Hello,

We make mechanical kits for adults and teenagers from 14 up and sell them through craft and museum shops. The shops keep asking for a kit that does something on the counter, so we'd like a hand-turned drawing machine. One full turn moves a felt pen through a whole picture, in one unbroken line, on an A5 sheet (148 x 210 mm, 80 g/m2).

The first picture is a heart with a lacy edge, at least 70 mm wide and 45 mm high. The line should end within 1 mm of where it began. We want to sell more pictures later, so owners must be able to change the picture with household tools and without breaking a glued joint.

Our pen is 121 mm long with a 7.4 mm barrel. Its nose has a 6 mm neck, 9 mm long, starting 10.8 mm behind the tip. Please allow for pens up to 8 g. Turning must never take more than 0.15 N m. The machine has to stand unclamped on a table while it is turned, within 360 mm width, 300 mm depth and 320 mm height, pen included. It must turn freely in a heated room in winter and in a damp one in summer.

Shops and customers get the kit by post, unassembled, and it must go as a large letter: 353 x 250 x 25 mm and 750 g at most, packed. The customer builds it at home with household tools and ordinary glue.

We expect to sell 300 a year. It retails at €39 and the shops keep half. Everything in the kit, with any one-off costs written off over the first year, should therefore come to no more than €12.

Kind regards

**Design reasoning**

**1. What the money and the letterbox allow**

€12 x 300 is €3,600 a year for everything, which leaves nothing for a mould. The 25 mm letter rules out bulky pieces. I therefore draw every wooden piece as a flat outline and laser-cut it from plywood, 3 mm thick except for two 1.5 mm packings. Laser-cut acrylic would also post flat, but screws can't form a thread in it without a risk of cracks. In plywood an M5 screw forms its own thread in a 4 mm hole. The only other cut material is 0.5 mm acetal sheet.

**2. Turning one rotation into a chosen picture**

Two cranks and a linkage would draw loops, but not any picture we choose. Two cams on crossed slides could draw it, but a 70 mm heart needs 70 mm of cam rise. From a 40 mm base radius that makes a cam reaching 110 mm, and it needs guides that can bind in damp air.

I use two edge cams and a diamond of four equal links, with the pen in its lowest corner. Each follower sits 30 mm from the shoulder on a 180 mm arm, so the arm magnifies its movement six times. The cams need radii of only about 67 to 79 mm. The heart is 76 x 50 mm, and its lace loops of 1.2 mm radius bring it to about 78 x 52 mm.

Link length is limited by the table space. At the top of the heart the 180 mm links span about 320 mm. Links of 205 mm would span 2 x 205 x sin 62.5° + 16 = 380 mm, which is too wide.

**3. A leaning board, so that weight replaces springs**

The board leans back 15°. About 97% of the links' weight still acts down the slope and keeps the followers on the cams. The 26% that acts square to the board leans the pen on the paper. On an upright board that second part is lost; on a flat one the followers need springs.

With an 8 g pen, the heavier arm carries the equivalent of 27 g at its elbow. That is 0.027 x 9.81 x 0.97 x 0.18 x sin 67° = 0.043 N m at the shoulder, or about 1.4 N at the follower. Friction at both rims takes 2 x 1.4 N x 0.079 m x 0.4 = 0.09 N m. Lifting the links and turning the bearing add roughly 0.025 N m. That leaves about 0.04 N m of the allowance, which a spring adding 0.6 N at each follower would use up.

**4. One cam on each side of the board**

With both cams in front, the shaft would overhang its bearing and the arms would need a longer shoulder. One cam on each side puts the bearing between them, and one screw carries both arms.

The shaft is 88 mm below the shoulder. A cam of 79 mm radius and a shoulder spacer of 8 mm radius fill 87 mm of that. The board narrows to a 100 mm waist round the shaft, so the followers pass outside it.

**5. A wooden bearing that doesn't spoil the line**

A 32 mm waxed journal turns in a 32.05 mm bore. With 0.2 mm of play, a shaft that rises through it would move the nib about 2 mm; with 0.05 mm it moves the nib about 0.5 mm. The bore is centred 0.025 mm high, and the journal rests on the centre for which the cams are cut.

A 70 mm acetal washer lies on each side of the board, and a 0.5 mm shim beside the journal gives 0.5 mm of end float. Rocked through that float, a cam's rim moves 0.5/70 x (79 - 35) = 0.31 mm toward the board and still clears it by 0.19 mm. A 3.1 mm journal in a 2.9 mm board would leave only 0.5 - 0.7/70 x 44 = 0.06 mm, so the two must be matched in thickness too.

**6. A shaft from the same sheet**

A round rod would need flats or keys to time the cams. Two cross-lapped strips carry the torque on their tenons. Crush nubs in the slots of the cams and journal take up the 0.2 mm fit on strips of at least 2.95 mm.

An M5 x 16 screw and nut clamp the cams and journal together. The screw is off centre, so the cams go together at one angle only. A wedge behind the rear cam holds the shaft in. It and the nut come off again, so the picture can be changed.

The 60 mm knob stands 18 mm in front of the front cam. A 6.5 mm hole in it lets a screwdriver reach the clamp screw.

**7. Shoulder, elbows and pen**

The shoulder screw passes through two spacers, two 1.5 mm packings and the board. Tightened together they lock it in a 12 mm block. Each arm has 0.2 mm of end play. I estimate that damp air takes up to 0.17 mm of it.

The pen joins the forearms, and its nose tips them out about 5°. Each elbow has 1.7 mm of end play between a 9.5 mm head and a 16 mm wide link or spacer, which allows about 7.5°. The near forearm grips the pen's neck between two spring jaws; the far one turns on it.

The far elbow's screw is 8 mm long; a 12 mm one would stand out 4 mm behind its arm. The near elbow's 20 mm screw would stand out 3 mm, so a fourth spacer, screwed on behind the rear arm, covers its tip. Either tip stands out about 0.3 mm.

The 5 g pen's own weight gives about 0.049 N x (0.97 x 44 + 0.26 x 100)/100 = 0.03 N at the nib. Its centre lies 44 mm in front of the forearms and the elbows 100 mm above it.

**8. A foot wide enough for the knob's twist**

The machine weighs about 250 g. The ring foot is 180 mm wide, which gives 2.45 N x 0.085 m = 0.21 N m against tipping sideways; the knob takes at most 0.15 N m. If the foot ended at the board, a pull of about 0.5 N at the knob would tip the machine forward. Two toes on the ring therefore reach 80 mm forward, one on each side of the paper, which adds 2.45 N x 0.08 m / 0.2 m = 1 N. A rib between ring and board holds the lean. Its tenons enter the board on the centre line, below and above the nib's path there. The paper is folded under the foot, and the machine's weight holds it.

**How the pieces are made**

- Plywood, laser-cut: board, ring, rib, cams, journal, shaft strips, knob, wedge, links, spacers, packings and shoulder nut. The 3 mm sheets are sorted to 2.9 to 3.1 mm. Slots for them are 3.2 mm wide, and the board's notches for the ring 3.4 mm high. Journals are cut in steps of 0.05 mm, and each board is packed with the one of its own thickness that leaves 0.05 mm of play in its bore.
- Acetal, laser-cut with fume extraction: two thrust washers and one shim.
- Bought: M5 pan head screws (three x 8 and one each x 16, 20 and 22), one M5 nut, pen and paper.

There are no motors, cables or hoses.

**Putting it together**

1. Glue the rib into the ring, then glue the board onto both.
2. Cross and glue the shaft strips, and glue on the knob.
3. Put the clamp screw into the front cam first; with its head it is 19.7 mm long and won't enter the 18 mm gap later. Push on the cam, washer, journal and shim.
4. Wax the journal and pass it through the board. Add the second washer, rear cam, nut and wedge.
5. Drive in the followers. Fit the front arm, packings and spacers, then the rear arm and shoulder nut. Set the end play with doubled paper strips, and glue the nut.
6. Fit the forearms, with three spacers at the near elbow and a fourth behind the rear arm. Fold in the paper and push in the pen.

To change the picture, take out the pen, swing the arms up, and remove the wedge and nut. Draw off the rear cam and its washer, pull the shaft out forward and slide the shim, journal, washer and front cam off its end; the glued joints stay whole.

**Against the brief**

- Heart of 70 x 45 mm in one line: met, about 78 x 52 mm. There is no pen lift.
- Line closes within 1 mm: to be tested, with an even grip and with a hand that lifts the knob, which moves the nib about 2 mm x 0.05 / 0.2 = 0.5 mm. Whether so close a journal still turns in damp air has to be tested too.
- Picture change and home assembly: met, with a screwdriver, an 8 mm spanner, candle wax and glue.
- Given pen and A5 paper: met. The forearms and their gap take 3 + 1.5 + 3 = 7.5 mm of the 9 mm neck, and the 148 mm sheet lies between toes 152 mm apart. Even pen pressure is to be tested.
- Turning effort of 0.15 N m: about 0.11 N m calculated with assumed friction; to be tested. The bare follower threads on the rims take most of it.
- Table space: met. The links span at most about 320 mm at any moment, but over a turn they sweep 2 x (180 x sin 67° + 8) = 347 mm of the 360 mm. At its worst the machine is 256 mm deep and 289 mm high, against 300 and 320 mm.
- Standing unclamped: met for the knob's twist. To be tested for a pull. Tipping the machine forward takes about 0.5 + 1 = 1.5 N at the knob, so it slides before it tips, from about 0.3 x 2.45 N = 0.7 N with an assumed friction of 0.3. The pull of a turning hand has to be measured against that; if it is stronger, the other hand must steady the machine, and this need stays open until the ring carries ballast.
- Winter to summer: to be tested. A dried-out shoulder can use up the elbows' tipping play, and strips under 2.95 mm lose the side grip of the nubs, as the thinnest sorted sheets already do. Before release the elbows need more end play and the nubs a deeper bite. If a cam warps enough to rub on the board, the thrust washers must be thicker.
- Large letter: met. The largest piece is 297 x 148 mm, the wood packs in three 3 mm layers, one cam lying between the ring's toes, with the pen and screws beside them, so that about 10 of the 25 mm and 250 of the 750 g are used before packaging.
- €12: not costed. Flat laser-cut pieces without tooling, a wooden shaft and bearing, and standard screws serve it, except that 22 mm isn't an ISO 7045 length: the shoulder screw must be specially sourced or cut down from 25 mm. Cutting, matching the journals, bought parts and packaging must be priced for 300 kits before the first is sold.

design.py (build123d, millimetres) builds the pieces and their assembly, and ends with product, the parts list, where each made piece names the folder of its shop programs. Its other words: bodies: what moves as one, the first standing still; joins: how the copies of a body hold; joints: a tree, each at 0 in the pose drawn; loops: pins that close a linkage; followers: pushed along until they touch; order: each copy with the way it comes from, and how far; show: about six seconds of the product at work; prop: only held or worked on; yearly: how many are made in a year; spec: the ratings, loads, sizes and flows of such a product; tools: tool points with their payload.

FILE: design.py
"""A hand-turned drawing machine of laser-cut plywood.

The knob turns two edge cams, one on each side of a leaning board. Each cam lifts one upper arm
of a diamond of four equal links, and the felt pen in its lowest corner draws one doodle a turn.
"""

from math import acos, asin, atan2, cos, degrees, hypot, radians, sin, sqrt, tan

from build123d import *


# Stock and fits
PLY = 3  # the sheets are sorted by thickness, 2.9 to 3.1
FIT = 0.2  # a slot is so much wider than its tenon
END_PLAY = 0.2  # of an upper arm, set on a doubled strip of the drawing paper; the plies swell into it in damp air
CLEAR = 0.5  # between pieces that pass each other
LEAD_IN = 0.5

# Pan head machine screws, M5 x 0.8; in a pilot hole they form their own thread in the plywood
SCREW_D, SCREW_PITCH = 5, 0.8
FOLLOWER_SCREW, SHORT_SCREW, CLAMP_SCREW, LONG_SCREW, SHOULDER_SCREW = 8, 8, 16, 20, 22
HEAD_D, HEAD_H, HEAD_DOME_R, HEAD_EDGE = 9.5, 3.7, 8, 0.8
RECESS_SPAN, RECESS_W, RECESS_DEPTH, RECESS_SLOPE = 4.9, 1, 2.6, 55
PILOT_D, PIVOT_D, CLEARANCE_D = 4, 5.2, 5.3
ELBOW_HOLE_D = 5.6  # lets the forearm tip by FOLD
HEX_FLATS, HEX_H = 8, 4.7  # ISO 4032 nut behind the rear cam

# Backboard: a round panel on a flared foot; heights run up its slope
LEAN = 15
PANEL_HEIGHT, SHAFT_HEIGHT, SHOULDER_HEIGHT = 75, 200, 288
PANEL_D, CROWN_D = 148, 18
FOOT_H, FOOT_R = 27, 28  # the foot meets the panel in a notch
NECK_W, WAIST_D, BLEND = 16, 100, 16  # between the cams; the flanks carry the nib when an arm is lifted
JOURNAL_D, JOURNAL_PLAY = 32, 0.05  # waxed; each journal is matched to its bore
RIB_TENONS, RIB_TENON_L = (20, 102), 12  # below and above the path of the nib

# Base ring: a half circle behind, two flatter arcs toward the board
RING_X, RING_R, RING_FRONT_R, RING_W = -60, 90, 110, 20
RING_TENON_W, TAIL_TENON_L, RING_CORNER = 6, 10, 2
TOE_FROM, TOE_TO, TOE_W, TOE_GAP = -50, 80, 13, 2  # a toe runs forward on each side of the paper

# Rib
BACK_CENTRE, BACK_R = (-1, 10), 103
TAIL_HEIGHT = 7  # of the tail's centre
RIB_BAR, WINDOW_CORNER = 20, 6

# Camshaft
SHAFT_W, SHAFT_TENON_W, SHAFT_FREE = 19, 14, 18
KEY_W, KEY_L = 17, 2  # a step on the cross strip that only the front cam's slot takes
NUB_R, NUB_BITE, NUB_INSET = 1, 0.025, 1.5  # crush nubs in the slots centre and time the cams without play
SHIM, THRUST_D = 0.5, 70  # acetal sheet, for a thrust washer on each side of the board and a shim
CLAMP_AT = (8, 7)  # off centre, so that the cams go together at one angle only
DRIVER_HOLE_D = 6.5  # in the knob, for a PH2 driver on the clamp screw
SHAFT_TAIL = 10  # the upright strip runs on behind the rear cam, for the wedge
WEDGE_L, WEDGE_H, WEDGE_TAPER, WEDGE_DRAW = 30, 4.5, 1 / 8, 1
KNOB_D, SCALLOPS, SCALLOP_R = 60, 36, 3
ARROW_R, ARROW_W, ARROW_HEAD, ARROW_FROM, ARROW_TO = 18, 3, 7, 165, 110  # shape of the openings

# Linkage
LINK_L, LINK_W = 180, 16
FOLLOWER_AT = 30
ARM_LOW, ARM_HIGH = 40, 68  # out from straight down, on the smallest and largest cam that fits
PEN_HUB_D = 19
ELBOW_SPACERS = 3
NUT_D = 22
PACKING, PACKING_D = 1.5, 15  # thin plywood under each shoulder spacer
FOLD = 5  # the pen's nose tips both forearms out in their elbows, so that their weight leans on the nib

# Felt pen, as (diameter, distance from the nib's tip at which it ends)
NIB, NIB_SOCKET, PEN_CONE, PEN_NECK, PEN_BARREL = (1.9, 3), (3.3, 7.2), (4.4, 10.8), (6, 19.8), (7.4, 121)
NECK_LEAD = (0.4, 1)  # the neck's tapered start, deep and long
PEN_GRIP, PEN_PLAY = 0.5, 0.4  # on the neck, inside the forearms
JAW_L, JAW_SLIT = 50, 1  # the slit that makes two spring jaws
VENT_D, VENT_AT = 0.8, 6.4
PEN_END_R, PLUG_D, PLUG_SEAM = 0.5, 6, 0.2

# Paper, ISO 216 A5, folded under the board's foot
PAPER_W, PAPER_L, PAPER_T = 148, 210, 0.1
PAPER_UP, CREASE_R = 105, 0.5  # it lies flat on the board, without a curl

# What this pair of cams draws, a heart with a lace edge
HEART_W, HEART_H, HEART_HEIGHT = 76, 50, 77
LACE_R, LACE_WAVES = 1.2, 25
START = -76  # where on the heart the pen stands when the knob is at 0
CAM_POINTS = 360

# Layers, measured forward from the board's rear face to each piece's rear face
REAR_CAM_Z = -2 * SHIM - PLY
FRONT_CAM_Z = PLY + SHIM  # the lean keeps the front thrust washer on the board
KNOB_Z = FRONT_CAM_Z + PLY + SHAFT_FREE
SHAFT_L = KNOB_Z + PLY - REAR_CAM_Z
FRONT_SPACER_Z, REAR_SPACER_Z = PLY + PACKING, -PACKING - PLY
FRONT_ARM_Z = FRONT_SPACER_Z + PLY
REAR_ARM_Z = REAR_SPACER_Z - END_PLAY - PLY
ELBOW_GAP, HEAD_GAP = 1, 0.7  # behind and before a forearm: it can tip 7.5 degrees
FOREARM_GAP = 1.5  # between the forearms, at the pen
NEAR_FOREARM_Z = REAR_ARM_Z + (1 + ELBOW_SPACERS) * PLY + ELBOW_GAP
FAR_FOREARM_Z = FRONT_ARM_Z + PLY + ELBOW_GAP

# Where the ring meets the board and the rib
RING_END_X = -PLY * tan(radians(LEAN))
RING_FRONT_Y = RING_FRONT_R - RING_R
RING_TENON_Y = sqrt((RING_FRONT_R - RING_W / 2) ** 2 - (RING_END_X - RING_X) ** 2) - RING_FRONT_Y
TAIL_X = RING_X - RING_R + RING_W  # the ring's inner edge


def polar(length, angle):
    return Vector(length * cos(radians(angle)), length * sin(radians(angle)))


def doodle(turn):
    """Where the pen is on the board after the knob has turned so many degrees clockwise."""
    t = radians(START - turn)
    heart = Vector(HEART_W / 2 * sin(t) ** 3, HEART_H / 29 * (13 * cos(t) - 5 * cos(2 * t) - 2 * cos(3 * t) - cos(4 * t)))
    return Vector(0, HEART_HEIGHT) + heart + LACE_R * Vector(sin(LACE_WAVES * t), cos(LACE_WAVES * t))


SHOULDER, SHAFT, PANEL = Vector(0, SHOULDER_HEIGHT), Vector(0, SHAFT_HEIGHT), Vector(0, PANEL_HEIGHT)
FRONT, REAR = 1, -1  # the front arm reaches to +y, the rear arm to -y


def arm_angle(side, turn=0):
    """The direction of an upper arm on the board: the diamond's half angle to one side of the pen."""
    reach = doodle(turn) - SHOULDER
    return degrees(atan2(reach.Y, reach.X) + side * acos(reach.length / (2 * LINK_L)))


def cam_rim(side):
    """Points round a cam: the path of its follower's centre, less the follower's radius."""

    def follower(turn):
        return (SHOULDER - SHAFT + polar(FOLLOWER_AT, arm_angle(side, turn))).rotate(Axis.Z, turn)

    turns = [360 * k / CAM_POINTS for k in range(CAM_POINTS)]
    ways = [(follower(turn + 0.01) - follower(turn - 0.01)).normalized() for turn in turns]
    return [follower(turn) + way.rotate(Axis.Z, 90) * SCREW_D / 2 for turn, way in zip(turns, ways)]


def tenon(width):
    """One ply long from the origin along +x, with a lead-in at both corners."""
    with BuildSketch() as sketch:
        Rectangle(PLY, width, align=(Align.MIN, Align.CENTER))
        chamfer(sketch.vertices().group_by(Axis.X)[-1], LEAD_IN)
    return sketch.sketch


def cross_slot(across=SHAFT_TENON_W, nubs=True):
    """Takes the tenons of the two shaft strips; the cross strip's is so wide across."""
    stand_off = NUB_R - NUB_BITE
    with BuildSketch() as sketch:
        Rectangle(across + FIT, PLY + FIT)
        Rectangle(PLY + FIT, SHAFT_TENON_W + FIT)
        if nubs:
            # Each arm of the cross has a nub at its end and one on each side
            for width, start in ((across, 0), (SHAFT_TENON_W, 90)):
                sides = [(width / 2 - NUB_INSET, side * (PLY / 2 + stand_off)) for side in (-1, 1)]
                with PolarLocations(0, 2, start), Locations((width / 2 + stand_off, 0), *sides):
                    Circle(NUB_R, mode=Mode.SUBTRACT)
    return sketch.sketch


def scalloped(diameter, count, radius):
    """A finger grip: a disc with round lobes."""
    with BuildSketch() as sketch:
        Circle(diameter / 2 - radius)
        with PolarLocations(diameter / 2 - radius, count):
            Circle(radius)
    return sketch.sketch


def link_bar():
    """From a pivot at the origin to the next on +x."""
    with BuildSketch() as sketch:
        with Locations((LINK_L / 2, 0)):
            SlotCenterToCenter(LINK_L, LINK_W)
    return sketch.sketch


def make_backboard():
    upright = (Align.CENTER, Align.MIN)
    toe = Vector(PANEL_D / 2, 0)
    notch = Vector(sqrt((PANEL_D / 2) ** 2 - (PANEL_HEIGHT - FOOT_H) ** 2), FOOT_H)
    # Straight flanks run tangent from the panel to the waist round the shaft
    taper = degrees(asin((PANEL_D - WAIST_D) / 2 / (SHAFT_HEIGHT - PANEL_HEIGHT)))
    flank = (PANEL + polar(PANEL_D / 2, taper), SHAFT + polar(WAIST_D / 2, taper))
    with BuildPart() as board:
        with BuildSketch() as outline:
            with BuildLine():
                Line((0, 0), toe)
                RadiusArc(toe, notch, -FOOT_R)
                RadiusArc(notch, flank[0], -PANEL_D / 2)
                Line(*flank)
                CenterArc(SHAFT, WAIST_D / 2, taper, 90 - taper)
                mirror(about=Plane.YZ)
            make_face()
            Rectangle(NECK_W, SHOULDER_HEIGHT, align=upright)
            fillet(outline.vertices().group_by(Axis.Y)[-2], BLEND)
            with Locations(SHOULDER):
                Circle(CROWN_D / 2)
                Circle(PILOT_D / 2, mode=Mode.SUBTRACT)
            # The journal lies in the bottom of its bore, on the centre that the cams are cut for
            with Locations(SHAFT + Vector(0, JOURNAL_PLAY / 2)):
                Circle((JOURNAL_D + JOURNAL_PLAY) / 2, mode=Mode.SUBTRACT)
            # Mortises for the rib, notches for the ring
            with Locations(*[(0, height) for height in RIB_TENONS]):
                Rectangle(PLY + FIT, RIB_TENON_L + FIT, mode=Mode.SUBTRACT)
            with Locations((-RING_TENON_Y, 0), (RING_TENON_Y, 0)):
                Rectangle(RING_TENON_W + FIT, PLY + 2 * FIT, align=upright, mode=Mode.SUBTRACT)
        extrude(amount=PLY)
    return board.part


def make_base_ring():
    with BuildPart() as ring:
        with BuildSketch() as outline:
            with BuildLine():
                rims = []
                for inset in (0, RING_W):
                    back, front = RING_R - inset, RING_FRONT_R - inset
                    end = (RING_END_X, sqrt(front**2 - (RING_END_X - RING_X) ** 2) - RING_FRONT_Y)
                    CenterArc((RING_X, 0), back, 90, 90)
                    RadiusArc((RING_X, back), end, front)
                    rims.append(end)
                Line(*rims)
                mirror(about=Plane.XZ)
            make_face()
            fillet(outline.vertices().group_by(Axis.X)[-1].sort_by(Axis.Y)[1:3], RING_CORNER)
            with Locations((RING_END_X, -RING_TENON_Y), (RING_END_X, RING_TENON_Y)):
                add(tenon(RING_TENON_W))
            with Locations((TAIL_X - RING_W / 2, 0)):
                Rectangle(TAIL_TENON_L + FIT, PLY + FIT, mode=Mode.SUBTRACT)
            # The toes keep a pull on the knob from tipping the machine forward
            toe_x, toe_y = (TOE_FROM + TOE_TO) / 2, PAPER_W / 2 + TOE_GAP + TOE_W / 2
            with Locations((toe_x, -toe_y), (toe_x, toe_y)):
                RectangleRounded(TOE_TO - TOE_FROM, TOE_W, RING_CORNER)
        extrude(amount=PLY)
    return ring.part


def make_rib():
    back, tail = Vector(BACK_CENTRE), Vector(TAIL_X, TAIL_HEIGHT)
    slope = polar(1, 90 + LEAN)
    top = slope * (back.dot(slope) + sqrt(BACK_R**2 - back.cross(slope).length ** 2))
    # The hollow runs tangent from the round back into the top of the tail
    crest = tail + Vector(0, RING_W)
    span = crest - back
    hollow_r = (span.length**2 - BACK_R**2) / (2 * (BACK_R - span.Y))
    blend = back + (span + Vector(0, hollow_r)).normalized() * BACK_R
    heel = (TAIL_X - sqrt(RING_W**2 - (TAIL_HEIGHT - PLY) ** 2), PLY)
    with BuildSketch() as window:
        with Locations(back):
            Circle(BACK_R - RIB_BAR)
        with Locations((-RIB_BAR / cos(radians(LEAN)) - RIB_BAR * tan(radians(LEAN)), RIB_BAR)):
            Polygon((0, 0), slope * BACK_R, (-BACK_R, BACK_R), (-BACK_R, 0), align=None, mode=Mode.INTERSECT)
        fillet(window.vertices(), WINDOW_CORNER)
    with BuildPart() as rib:
        with BuildSketch():
            with BuildLine():
                Polyline(heel, (TAIL_X + FIT, PLY), (TAIL_X + FIT, 0), (0, 0), top)
                RadiusArc(top, blend, -BACK_R)
                RadiusArc(blend, crest, hollow_r)
                RadiusArc(crest, heel, -RING_W)
            make_face()
            add(window.sketch, mode=Mode.SUBTRACT)
            with Locations(*[slope * height for height in RIB_TENONS]):
                add(tenon(RIB_TENON_L), rotation=LEAN)
            with Locations((TAIL_X - RING_W / 2, PLY)):
                add(tenon(TAIL_TENON_L), rotation=-90)
        extrude(amount=PLY)
    return rib.part


def edge_cam(side, across):
    with BuildPart() as cam:
        with BuildSketch():
            with BuildLine():
                Spline(*cam_rim(side), periodic=True)
            make_face()
            add(cross_slot(across), mode=Mode.SUBTRACT)
            with Locations(CLAMP_AT):
                Circle(CLEARANCE_D / 2, mode=Mode.SUBTRACT)
        extrude(amount=PLY)
    return cam.part


def make_front_cam():
    return edge_cam(FRONT, KEY_W)


def make_rear_cam():
    return edge_cam(REAR, SHAFT_TENON_W)


def hub_disc(diameter, thickness):
    with BuildPart() as disc:
        with BuildSketch():
            Circle(diameter / 2)
            add(cross_slot(), mode=Mode.SUBTRACT)
            with Locations(CLAMP_AT):
                Circle(CLEARANCE_D / 2, mode=Mode.SUBTRACT)
        extrude(amount=thickness)
    return disc.part


def make_journal():
    # Clamped between the cams, it turns in the board
    return hub_disc(JOURNAL_D, PLY)


def make_cam_shim():
    # Smaller than the bore, it lengthens the journal and so gives the camshaft its end float
    return hub_disc(JOURNAL_D - 2 * CLEAR, SHIM)


def make_thrust_washer():
    # Turns with its cam and bears on the board round the bore, so that the cam's face and rim run clear
    return hub_disc(THRUST_D, SHIM)


def strip_blank(start, lap_from):
    """Along +x from start to the knob's face, with the rear cam's back at 0; the cross lap opens toward x = lap_from."""
    with BuildSketch() as outline:
        with Locations(((start + SHAFT_L) / 2, 0)):
            Rectangle(SHAFT_L - start, SHAFT_TENON_W)
        # Shoulders for the front cam and the knob
        with Locations((SHAFT_L - PLY - SHAFT_FREE / 2, 0)):
            Rectangle(SHAFT_FREE, SHAFT_W)
        # The lap reaches to the middle
        with Locations((lap_from, 0)):
            Rectangle(SHAFT_L, PLY + FIT, mode=Mode.SUBTRACT)
        ends = outline.vertices().group_by(Axis.X)
        chamfer(ends[0] + ends[-1], LEAD_IN)
    return outline.sketch


def make_upright_strip():
    with BuildPart() as strip:
        with BuildSketch():
            add(strip_blank(-SHAFT_TAIL, SHAFT_L))
            # The wedge's eye reaches into the cam, so that the wedge can draw
            with Locations(((WEDGE_DRAW - WEDGE_H) / 2, 0)):
                Rectangle(WEDGE_H + WEDGE_DRAW, PLY + FIT, mode=Mode.SUBTRACT)
                # Two nubs pinch the wedge's faces, so that it stays in while the shaft turns
                with Locations(*[(0, side * (PLY / 2 + NUB_R - NUB_BITE)) for side in (-1, 1)]):
                    Circle(NUB_R)
        extrude(amount=PLY)
    return strip.part


def make_cross_strip():
    with BuildSketch() as key:
        with Locations((SHAFT_L - PLY - SHAFT_FREE, 0)):
            Rectangle(KEY_L, KEY_W, align=(Align.MAX, Align.CENTER))
        chamfer(key.vertices().group_by(Axis.X)[0], LEAD_IN)
    with BuildPart() as strip:
        with BuildSketch():
            # It ends inside the rear cam, so that the wedge bears on the cam alone
            add(strip_blank(WEDGE_DRAW, 0))
            add(key.sketch)
            Rectangle(SHAFT_L, PLY + FIT, mode=Mode.SUBTRACT)  # the lap runs through the key
        extrude(amount=PLY)
    return strip.part


def make_wedge():
    # Draws the shaft's shoulders against the front cam; it is WEDGE_H high where it enters the eye
    with BuildPart() as wedge:
        with BuildSketch() as outline:
            ends = (-WEDGE_L / 2, WEDGE_L / 2)
            back = [(x, WEDGE_H - WEDGE_TAPER * (x + PLY / 2)) for x in reversed(ends)]
            Polygon(*[(x, 0) for x in ends], *back, align=None)
            chamfer(outline.vertices().group_by(Axis.X)[-1], LEAD_IN)
        extrude(amount=PLY)
    return wedge.part


def make_knob():
    with BuildSketch() as arrow:
        SlotArc(CenterArc((0, 0), ARROW_R, ARROW_TO, ARROW_FROM - ARROW_TO, mode=Mode.PRIVATE), ARROW_W)
        with Locations(polar(ARROW_R, ARROW_TO)):
            RegularPolygon(ARROW_HEAD / sqrt(3), 3, rotation=ARROW_TO - 90)
    with BuildPart() as knob:
        with BuildSketch():
            add(scalloped(KNOB_D, SCALLOPS, SCALLOP_R))
            add(cross_slot(nubs=False), mode=Mode.SUBTRACT)
            with Locations(CLAMP_AT):
                Circle(DRIVER_HOLE_D / 2, mode=Mode.SUBTRACT)
            # Two openings that point the way to turn
            with PolarLocations(0, 2):
                add(arrow.sketch, mode=Mode.SUBTRACT)
        extrude(amount=PLY)
    return knob.part


def make_upper_arm():
    with BuildPart() as arm:
        with BuildSketch():
            add(link_bar())
            Circle(PIVOT_D / 2, mode=Mode.SUBTRACT)
            with Locations((FOLLOWER_AT, 0), (LINK_L, 0)):
                Circle(PILOT_D / 2, mode=Mode.SUBTRACT)
        extrude(amount=PLY)
    return arm.part


def make_near_forearm():
    # Each jaw's seat has the radius of the pen's neck and is set in by half the grip
    with BuildSketch() as seats:
        with Locations((0, -PEN_GRIP / 2)):
            Circle(PEN_NECK[0] / 2)
        with Locations((0, PEN_GRIP / 2)):
            Circle(PEN_NECK[0] / 2, mode=Mode.INTERSECT)
    with BuildPart() as arm:
        with BuildSketch():
            add(link_bar())
            Circle(ELBOW_HOLE_D / 2, mode=Mode.SUBTRACT)
            # Two jaws, drawn and cut closer than the pen's neck, spring apart and grip it with 5 N each
            with Locations((LINK_L, 0)):
                Circle(PEN_HUB_D / 2)
                add(seats.sketch, mode=Mode.SUBTRACT)
                SlotOverall(2 * JAW_L, JAW_SLIT, mode=Mode.SUBTRACT)
        extrude(amount=PLY)
    return arm.part


def make_far_forearm():
    with BuildPart() as arm:
        with BuildSketch():
            add(link_bar())
            Circle(ELBOW_HOLE_D / 2, mode=Mode.SUBTRACT)
            # Turns on the pen's neck, behind the barrel's shoulder
            with Locations((LINK_L, 0)):
                Circle((PEN_NECK[0] + PEN_PLAY) / 2, mode=Mode.SUBTRACT)
        extrude(amount=PLY)
    return arm.part


def washer(diameter, hole, thickness):
    with BuildPart() as disc:
        with BuildSketch():
            Circle(diameter / 2)
            Circle(hole / 2, mode=Mode.SUBTRACT)
        extrude(amount=thickness)
    return disc.part


def make_spacer():
    # Screwed on like a nut: two clamp the board and lock the shoulder screw, three lock the near elbow's screw, one covers its tip
    return washer(LINK_W, PILOT_D, PLY)


def make_packing():
    # Lets a shoulder spacer tighten on the board with its arm clear of the cam
    return washer(PACKING_D, CLEARANCE_D, PACKING)


def make_shoulder_nut():
    # The screw passes right through it; a drop of glue locks it once the rear arm's end play is set
    return washer(NUT_D, PILOT_D, PLY)


def pan_head_screw(length):
    """To the sizes of ISO 7045, with a cross recess."""
    rim = (HEAD_D / 2, HEAD_H - HEAD_DOME_R + sqrt(HEAD_DOME_R**2 - (HEAD_D / 2) ** 2))
    with BuildPart() as screw:
        with BuildSketch(Plane.XZ) as head:
            with BuildLine():
                Polyline((0, HEAD_H), (0, 0), (HEAD_D / 2, 0), rim)
                RadiusArc(rim, (0, HEAD_H), -HEAD_DOME_R)
            make_face()
            fillet(head.vertices().group_by(Axis.X)[-1].sort_by(Axis.Y)[-1], HEAD_EDGE)
        revolve(axis=Axis.Z)
        Cylinder(SCREW_D / 2, length, align=(Align.CENTER, Align.CENTER, Align.MAX))
        chamfer(screw.edges().sort_by(Axis.Z)[0], LEAD_IN)
        for plane in (Plane.XZ, Plane.YZ):
            with BuildSketch(plane):
                with Locations((0, HEAD_H)):
                    Trapezoid(RECESS_SPAN, RECESS_DEPTH, RECESS_SLOPE, rotation=180, align=(Align.CENTER, Align.MIN))
            extrude(amount=RECESS_W / 2, both=True, mode=Mode.SUBTRACT)
    return screw.part


def make_follower_screw():
    return pan_head_screw(FOLLOWER_SCREW)


def make_clamp_screw():
    return pan_head_screw(CLAMP_SCREW)


def make_short_screw():
    return pan_head_screw(SHORT_SCREW)


def make_long_screw():
    return pan_head_screw(LONG_SCREW)


def make_shoulder_screw():
    return pan_head_screw(SHOULDER_SCREW)


def make_clamp_nut():
    with BuildPart() as nut:
        with BuildSketch():
            RegularPolygon(HEX_FLATS / 2, 6, major_radius=False)
            Circle(SCREW_D / 2, mode=Mode.SUBTRACT)
        extrude(amount=HEX_H)
    return nut.part


def make_pen():
    with BuildPart() as pen:
        start = NIB[1]
        for diameter, end in (NIB_SOCKET, PEN_CONE, PEN_NECK, PEN_BARREL):
            with BuildSketch(Plane.XY.offset(start)):
                Circle(diameter / 2)
            extrude(amount=end - start)
            start = end
        rims = pen.edges().filter_by(GeomType.CIRCLE).group_by(Axis.Z)
        chamfer(rims[0][0], LEAD_IN)
        neck_face = pen.faces().filter_by(Plane.XY).sort_by(Axis.Z)[2]
        chamfer(neck_face.edges().sort_by(SortBy.RADIUS)[-1], *NECK_LEAD, reference=neck_face)
        fillet(pen.edges().sort_by(Axis.Z)[-1], PEN_END_R)
        # The air vent beside the nib, and the seam of the end plug
        with Locations(Plane.YZ.offset(-NIB[0] / 2)), Locations((0, VENT_AT)):
            Cylinder(VENT_D / 2, NIB_SOCKET[0], align=(Align.CENTER, Align.CENTER, Align.MAX), mode=Mode.SUBTRACT)
        with BuildSketch(Plane.XY.offset(PEN_BARREL[1])):
            Circle(PLUG_D / 2)
            Circle(PLUG_D / 2 - PLUG_SEAM, mode=Mode.SUBTRACT)
        extrude(amount=-PLUG_SEAM, mode=Mode.SUBTRACT)
    return pen.part


def make_nib():
    with BuildPart() as nib:
        with Locations((0, 0, NIB[0] / 2)):
            Sphere(NIB[0] / 2)
            Cylinder(NIB[0] / 2, NIB[1] - NIB[0] / 2, align=(Align.CENTER, Align.CENTER, Align.MIN))
    return nib.part


def make_paper():
    # It lies on the board and under the foot, where the machine's weight holds it
    crease = Vector(PLY / cos(radians(LEAN)), PAPER_T)
    slope, outward = polar(PAPER_UP, 90 + LEAN), polar(PAPER_T, LEAN)
    outer_crease = Vector(crease.X + PAPER_T / tan(radians(90 - LEAN) / 2), 0)
    tail = crease.X - (PAPER_L - PAPER_UP)
    with BuildPart() as paper:
        with BuildSketch(Plane.XZ) as section:
            Polygon((tail, 0), outer_crease, crease + slope + outward, crease + slope, crease, (tail, PAPER_T), align=None)
            fillet(section.vertices().sort_by(Axis.X)[-2], CREASE_R)
            fillet(section.vertices().sort_by(Axis.X)[-1], CREASE_R + PAPER_T)
        extrude(amount=PAPER_W / 2, both=True)
    return paper.part


# The stand rests on the paper. On the board, x runs across, y up the slope and z forward.
NORMAL = Vector(cos(radians(LEAN)), 0, sin(radians(LEAN)))
BASE = Pos(0, 0, PAPER_T)
BOARD = BASE * Plane(origin=(0, 0, 0), x_dir=(0, 1, 0), z_dir=NORMAL).location
AT_SHAFT, AT_SHOULDER = BOARD * Pos(SHAFT), BOARD * Pos(SHOULDER)
STRIP = Pos(0, 0, REAR_CAM_Z) * Rot(0, -90, 0) * Pos(0, 0, -PLY / 2)
FRONT_ARM, REAR_ARM = (AT_SHOULDER * Rot(0, 0, arm_angle(side)) for side in (FRONT, REAR))

# The forearms lie in parallel planes, tipped about the line through the elbows, and meet at the pen
FAR_ELBOW = (FRONT_ARM * Pos(LINK_L, 0, FAR_FOREARM_Z + PLY / 2)).position
NEAR_ELBOW = (REAR_ARM * Pos(LINK_L, 0, NEAR_FOREARM_Z + PLY / 2)).position
ACROSS = FAR_ELBOW - NORMAL * (PLY + FOREARM_GAP) - NEAR_ELBOW
FOLDED = Plane(origin=NEAR_ELBOW, x_dir=ACROSS, z_dir=ACROSS.cross(NORMAL).cross(ACROSS).rotate(Axis((0, 0, 0), ACROSS), -FOLD))
SPAN = FOLDED.to_local_coords(FAR_ELBOW)
SPAN_ANGLE, SPAN_SPREAD = degrees(atan2(SPAN.Y, SPAN.X)), degrees(acos(hypot(SPAN.X, SPAN.Y) / (2 * LINK_L)))
NEAR_FOREARM = FOLDED.location * Rot(0, 0, SPAN_ANGLE - SPAN_SPREAD)
FAR_FOREARM = FOLDED.location * Pos(SPAN) * Rot(0, 0, SPAN_ANGLE + SPAN_SPREAD + 180)
PEN_JOINT = (FAR_FOREARM * Pos(LINK_L, 0)).position

# The pen is pushed in until its round nib touches the paper
GRIP_HEIGHT = ((NEAR_FOREARM * Pos(LINK_L, 0)).position - BOARD.position).dot(NORMAL) - PLY - PAPER_T
PEN = NEAR_FOREARM * Pos(LINK_L, 0, -(GRIP_HEIGHT - NIB[0] / 2) / cos(radians(FOLD)) - NIB[0] / 2)

if __name__ == "__main__":
    thrust_washer, upper_arm, follower_screw = make_thrust_washer(), make_upper_arm(), make_follower_screw()
    spacer, packing = make_spacer(), make_packing()
    assembly = Compound(children=[
        BOARD * make_backboard(),  # Backboard-1
        BASE * make_base_ring(),  # Base ring-1
        BASE * Pos(0, PLY / 2, 0) * Rot(90, 0, 0) * make_rib(),  # Rib-1
        Pos(0, 0, 0) * make_paper(),  # Paper-1
        AT_SHAFT * Pos(0, 0, FRONT_CAM_Z) * make_front_cam(),  # Front cam-1
        AT_SHAFT * Pos(0, 0, REAR_CAM_Z) * make_rear_cam(),  # Rear cam-1
        AT_SHAFT * make_journal(),  # Journal-1
        AT_SHAFT * Pos(0, 0, -SHIM) * make_cam_shim(),  # Cam shim-1
        *[AT_SHAFT * Pos(0, 0, z) * thrust_washer for z in (PLY, REAR_CAM_Z + PLY)],  # Thrust washer
        AT_SHAFT * Pos(*CLAMP_AT, FRONT_CAM_Z + PLY) * make_clamp_screw(),  # Clamp screw-1
        AT_SHAFT * Pos(*CLAMP_AT, REAR_CAM_Z - HEX_H) * make_clamp_nut(),  # Clamp nut-1
        AT_SHAFT * STRIP * make_upright_strip(),  # Upright strip-1
        AT_SHAFT * Rot(0, 0, 90) * STRIP * make_cross_strip(),  # Cross strip-1
        AT_SHAFT * Pos(0, 0, KNOB_Z) * make_knob(),  # Knob-1
        AT_SHAFT * Pos(0, -PLY / 2, REAR_CAM_Z) * Rot(-90, 0, 0) * make_wedge(),  # Wedge-1
        AT_SHOULDER * Pos(0, 0, FRONT_ARM_Z + PLY + END_PLAY) * make_shoulder_screw(),  # Shoulder screw-1
        *[AT_SHOULDER * Pos(0, 0, z) * packing for z in (PLY, -PACKING)],  # Packing
        AT_SHOULDER * Pos(0, 0, FRONT_SPACER_Z) * spacer,  # Spacer-1
        AT_SHOULDER * Pos(0, 0, REAR_SPACER_Z) * spacer,  # Spacer-2
        AT_SHOULDER * Pos(0, 0, REAR_ARM_Z - PLY) * make_shoulder_nut(),  # Shoulder nut-1
        FRONT_ARM * Pos(0, 0, FRONT_ARM_Z) * upper_arm,  # Upper arm-1
        FRONT_ARM * Pos(FOLLOWER_AT, 0, FRONT_ARM_Z + PLY) * follower_screw,  # Follower screw-1
        FRONT_ARM * Pos(LINK_L, 0, FAR_FOREARM_Z + PLY + HEAD_GAP) * make_short_screw(),  # Short screw-1
        REAR_ARM * Pos(0, 0, REAR_ARM_Z) * upper_arm,  # Upper arm-2
        REAR_ARM * Pos(FOLLOWER_AT, 0, REAR_ARM_Z) * Rot(180, 0, 0) * follower_screw,  # Follower screw-2
        *[REAR_ARM * Pos(LINK_L, 0, REAR_ARM_Z + (k + 1) * PLY) * spacer for k in range(ELBOW_SPACERS)],  # Spacer
        REAR_ARM * Pos(LINK_L, 0, REAR_ARM_Z - PLY) * spacer,  # Spacer-6
        REAR_ARM * Pos(LINK_L, 0, NEAR_FOREARM_Z + PLY + HEAD_GAP) * make_long_screw(),  # Long screw-1
        NEAR_FOREARM * Pos(0, 0, -PLY / 2) * make_near_forearm(),  # Near forearm-1
        FAR_FOREARM * Pos(0, 0, -PLY / 2) * make_far_forearm(),  # Far forearm-1
        PEN * make_pen(),  # Pen-1
        PEN * make_nib(),  # Nib-1
    ])


def plywood(name):
    return {"folder": name.lower().replace(" ", "_"), "material": "plywood", "finish": "plywood"}


def screw(length):
    # An ordinary ISO 7045 screw, driven into a pilot hole
    thread = {"male": True, "d": SCREW_D, "pitch": -SCREW_PITCH, "from": [0, 0, 0], "to": [0, 0, -length]}
    return {"bought": f"pan head screw M{SCREW_D} x {length}, cross recess, thread-forming in plywood", "material": "cold-heading steel C10C", "finish": "zinc steel", "threads": [thread]}


def lift(side, turn):
    return round(arm_angle(side, turn) - arm_angle(side), 3)


def shoulder_range(side):
    """What any pair of cams can ask of an arm."""
    return sorted(round(side * out - 90 - arm_angle(side)) for out in (ARM_LOW, ARM_HIGH))


def elbow_range(side):
    """From the nib at the paper's upper edge to both arms at their lowest."""
    drawn = arm_angle(FRONT) - arm_angle(REAR)
    widest = 2 * degrees(acos((SHOULDER_HEIGHT - PAPER_UP) / (2 * LINK_L)))
    return sorted(round(side * (drawn - spread)) for spread in (widest, 2 * ARM_LOW))


def hinge(name, on, moves, at, **more):
    return {"name": name, "type": "hinge", "on": on, "moves": moves, "at": list(at), "axis": list(NORMAL), **more}


def put(*copies, way=NORMAL, travel=40):
    return {"put": list(copies), "from": list(way), "travel": travel}


PLYWOOD_PIECES = ["Backboard", "Base ring", "Rib", "Front cam", "Rear cam", "Journal", "Upright strip", "Cross strip", "Knob",
                  "Wedge", "Upper arm", "Near forearm", "Far forearm", "Spacer", "Packing", "Shoulder nut"]
SHOW_SECONDS, SHOW_STEP = 6, 5
LIFTS = [lift(FRONT, turn) for turn in range(360)]
FELT_PEN = "felt-tip pen 7.4 x 121, blue"

# The hand is the only drive: there are no motors, cables or boards.
product = {
    "name": "Drawing machine",
    "yearly": 300,
    "pieces": {
        **{name: plywood(name) for name in PLYWOOD_PIECES},
        "Cam shim": {"folder": "cam_shim", "material": "acetal (POM)", "finish": "black plastic"},
        "Thrust washer": {"folder": "thrust_washer", "material": "acetal (POM)", "finish": "black plastic"},
        "Follower screw": screw(FOLLOWER_SCREW),
        "Short screw": screw(SHORT_SCREW),
        "Long screw": screw(LONG_SCREW),
        "Shoulder screw": screw(SHOULDER_SCREW),
        "Clamp screw": {"bought": f"ISO7045 M{SCREW_D}x{CLAMP_SCREW}", "finish": "zinc steel"},
        "Clamp nut": {"bought": f"ISO4032 M{SCREW_D}", "finish": "zinc steel"},
        "Pen": {"bought": FELT_PEN, "material": "PP", "finish": "#1a1a8c plastic", "grams": 5},
        "Nib": {"bought": FELT_PEN, "material": "felt", "finish": "#14102e plastic"},
        "Paper": {"bought": "drawing paper A5, 80 g/m2", "material": "card", "finish": "white paint", "grams": 2.5, "prop": True},
    },
    "bodies": {
        "stand": ["Backboard-1", "Base ring-1", "Rib-1", "Paper-1", "Shoulder screw-1", "Packing-1", "Packing-2", "Spacer-1", "Spacer-2",
                  "Shoulder nut-1"],
        "camshaft": ["Front cam-1", "Rear cam-1", "Journal-1", "Cam shim-1", "Thrust washer-1", "Thrust washer-2", "Clamp screw-1",
                     "Clamp nut-1", "Upright strip-1", "Cross strip-1", "Knob-1", "Wedge-1"],
        "front arm": ["Upper arm-1", "Follower screw-1", "Short screw-1"],
        "rear arm": ["Upper arm-2", "Follower screw-2", "Spacer-3", "Spacer-4", "Spacer-5", "Spacer-6", "Long screw-1"],
        "far forearm": ["Far forearm-1"],
        "near forearm": ["Near forearm-1", "Pen-1", "Nib-1"],
    },
    "joins": [
        ["Rib-1", "Base ring-1", "glue"],
        ["Backboard-1", "Rib-1", "glue"],
        ["Backboard-1", "Base ring-1", "glue"],
        ["Upright strip-1", "Cross strip-1", "glue"],
        ["Knob-1", "Upright strip-1", "glue"],
        ["Knob-1", "Cross strip-1", "glue"],
        ["Shoulder nut-1", "Shoulder screw-1", "glue"],
        ["Wedge-1", "Upright strip-1", "press"],  # pushed tight into its eye by hand, it locks by friction on its taper
        ["Pen-1", "Near forearm-1", "press"],  # pushed in by hand between two spring jaws
    ],
    "joints": [
        hinge("knob", "stand", "camshaft", (AT_SHAFT * Pos(0, 0, PLY / 2)).position),
        # The shoulders have no stops, and a hand can lift the arms further off their cams
        hinge("front shoulder", "stand", "front arm", (AT_SHOULDER * Pos(0, 0, FRONT_ARM_Z + PLY / 2)).position, range=shoulder_range(FRONT)),
        hinge("rear shoulder", "stand", "rear arm", (AT_SHOULDER * Pos(0, 0, REAR_ARM_Z + PLY / 2)).position, range=shoulder_range(REAR)),
        # The elbows have no stops either, and also rock within their play, which lets the nib bear on the paper
        hinge("far elbow", "front arm", "far forearm", FAR_ELBOW, range=elbow_range(FRONT)),
        hinge("near elbow", "rear arm", "near forearm", NEAR_ELBOW, range=elbow_range(REAR)),
    ],
    "loops": [{"between": ["near forearm", "far forearm"], "at": list(PEN_JOINT), "axis": list(NORMAL)}],
    # The weight of the links keeps both followers on their cams
    "followers": [
        {"joint": "front shoulder", "between": ["Follower screw-1", "Front cam-1"], "toward": -1},
        {"joint": "rear shoulder", "between": ["Follower screw-2", "Rear cam-1"], "toward": 1},
    ],
    "tools": [{"on": "Nib-1", "at": list(PEN.position), "payload_kg": 0.008}],  # the heaviest pen that it takes
    "order": [
        put("Base ring-1", way=(0, 0, 1)),
        put("Rib-1", way=(0, 0, 1)),
        put("Backboard-1"),
        put("Paper-1", way=(1, 0, 0), travel=120),  # the stand is tipped back a little to take it
        # The shaft is the pilot: each layer is pushed onto it and stays there on its nubs; the nut and the wedge come last
        {"group": "front cam", "steps": [put("Front cam-1"), put("Clamp screw-1")]},
        {"group": "camshaft", "steps": [
            put("Upright strip-1"), put("Cross strip-1"), put("Knob-1"),
            *[put(layer, way=-NORMAL) for layer in ("@front cam", "Thrust washer-1", "Journal-1", "Cam shim-1")]]},
        put("@camshaft"),
        put("Thrust washer-2", way=-NORMAL),
        put("Rear cam-1", way=-NORMAL),
        put("Clamp nut-1", way=-NORMAL),
        put("Wedge-1", way=(0, -1, 0)),
        # The shoulder screw is driven until the front packing seats, and the rear spacer is tightened against it
        {"group": "front arm", "steps": [
            put("Upper arm-1"), put("Follower screw-1"), put("Shoulder screw-1"), put("Spacer-1", way=-NORMAL), put("Packing-1", way=-NORMAL)]},
        put("@front arm"),
        put("Packing-2", way=-NORMAL),
        put("Spacer-2", way=-NORMAL),
        {"group": "rear arm", "steps": [put("Upper arm-2"), put("Follower screw-2", way=-NORMAL)]},
        put("@rear arm", way=-NORMAL),
        put("Shoulder nut-1", way=-NORMAL),
        {"group": "near forearm", "steps": [put("Near forearm-1"), put("Long screw-1"), *[put(f"Spacer-{k}", way=-NORMAL) for k in (5, 4, 3)]]},
        put("@near forearm"),
        put("Spacer-6", way=-NORMAL),
        put("Far forearm-1"),
        put("Short screw-1"),
        put("Pen-1", "Nib-1", way=FOLDED.z_dir),
    ],
    "show": [
        {"move": {"knob": -turn, "front shoulder": lift(FRONT, turn), "rear shoulder": lift(REAR, turn)},
         "seconds": SHOW_SECONDS * SHOW_STEP / 360, "steady": True}
        for turn in range(SHOW_STEP, 361, SHOW_STEP)
    ],
    "spec": {
        "grams": 250,
        "work": [{"drive": "knob", "by": "hand", "out": "front shoulder", "travel": round(max(LIFTS) - min(LIFTS))}],
        "loads": [{"joint": "knob", "newton_metres": 0.15}],
    },
}
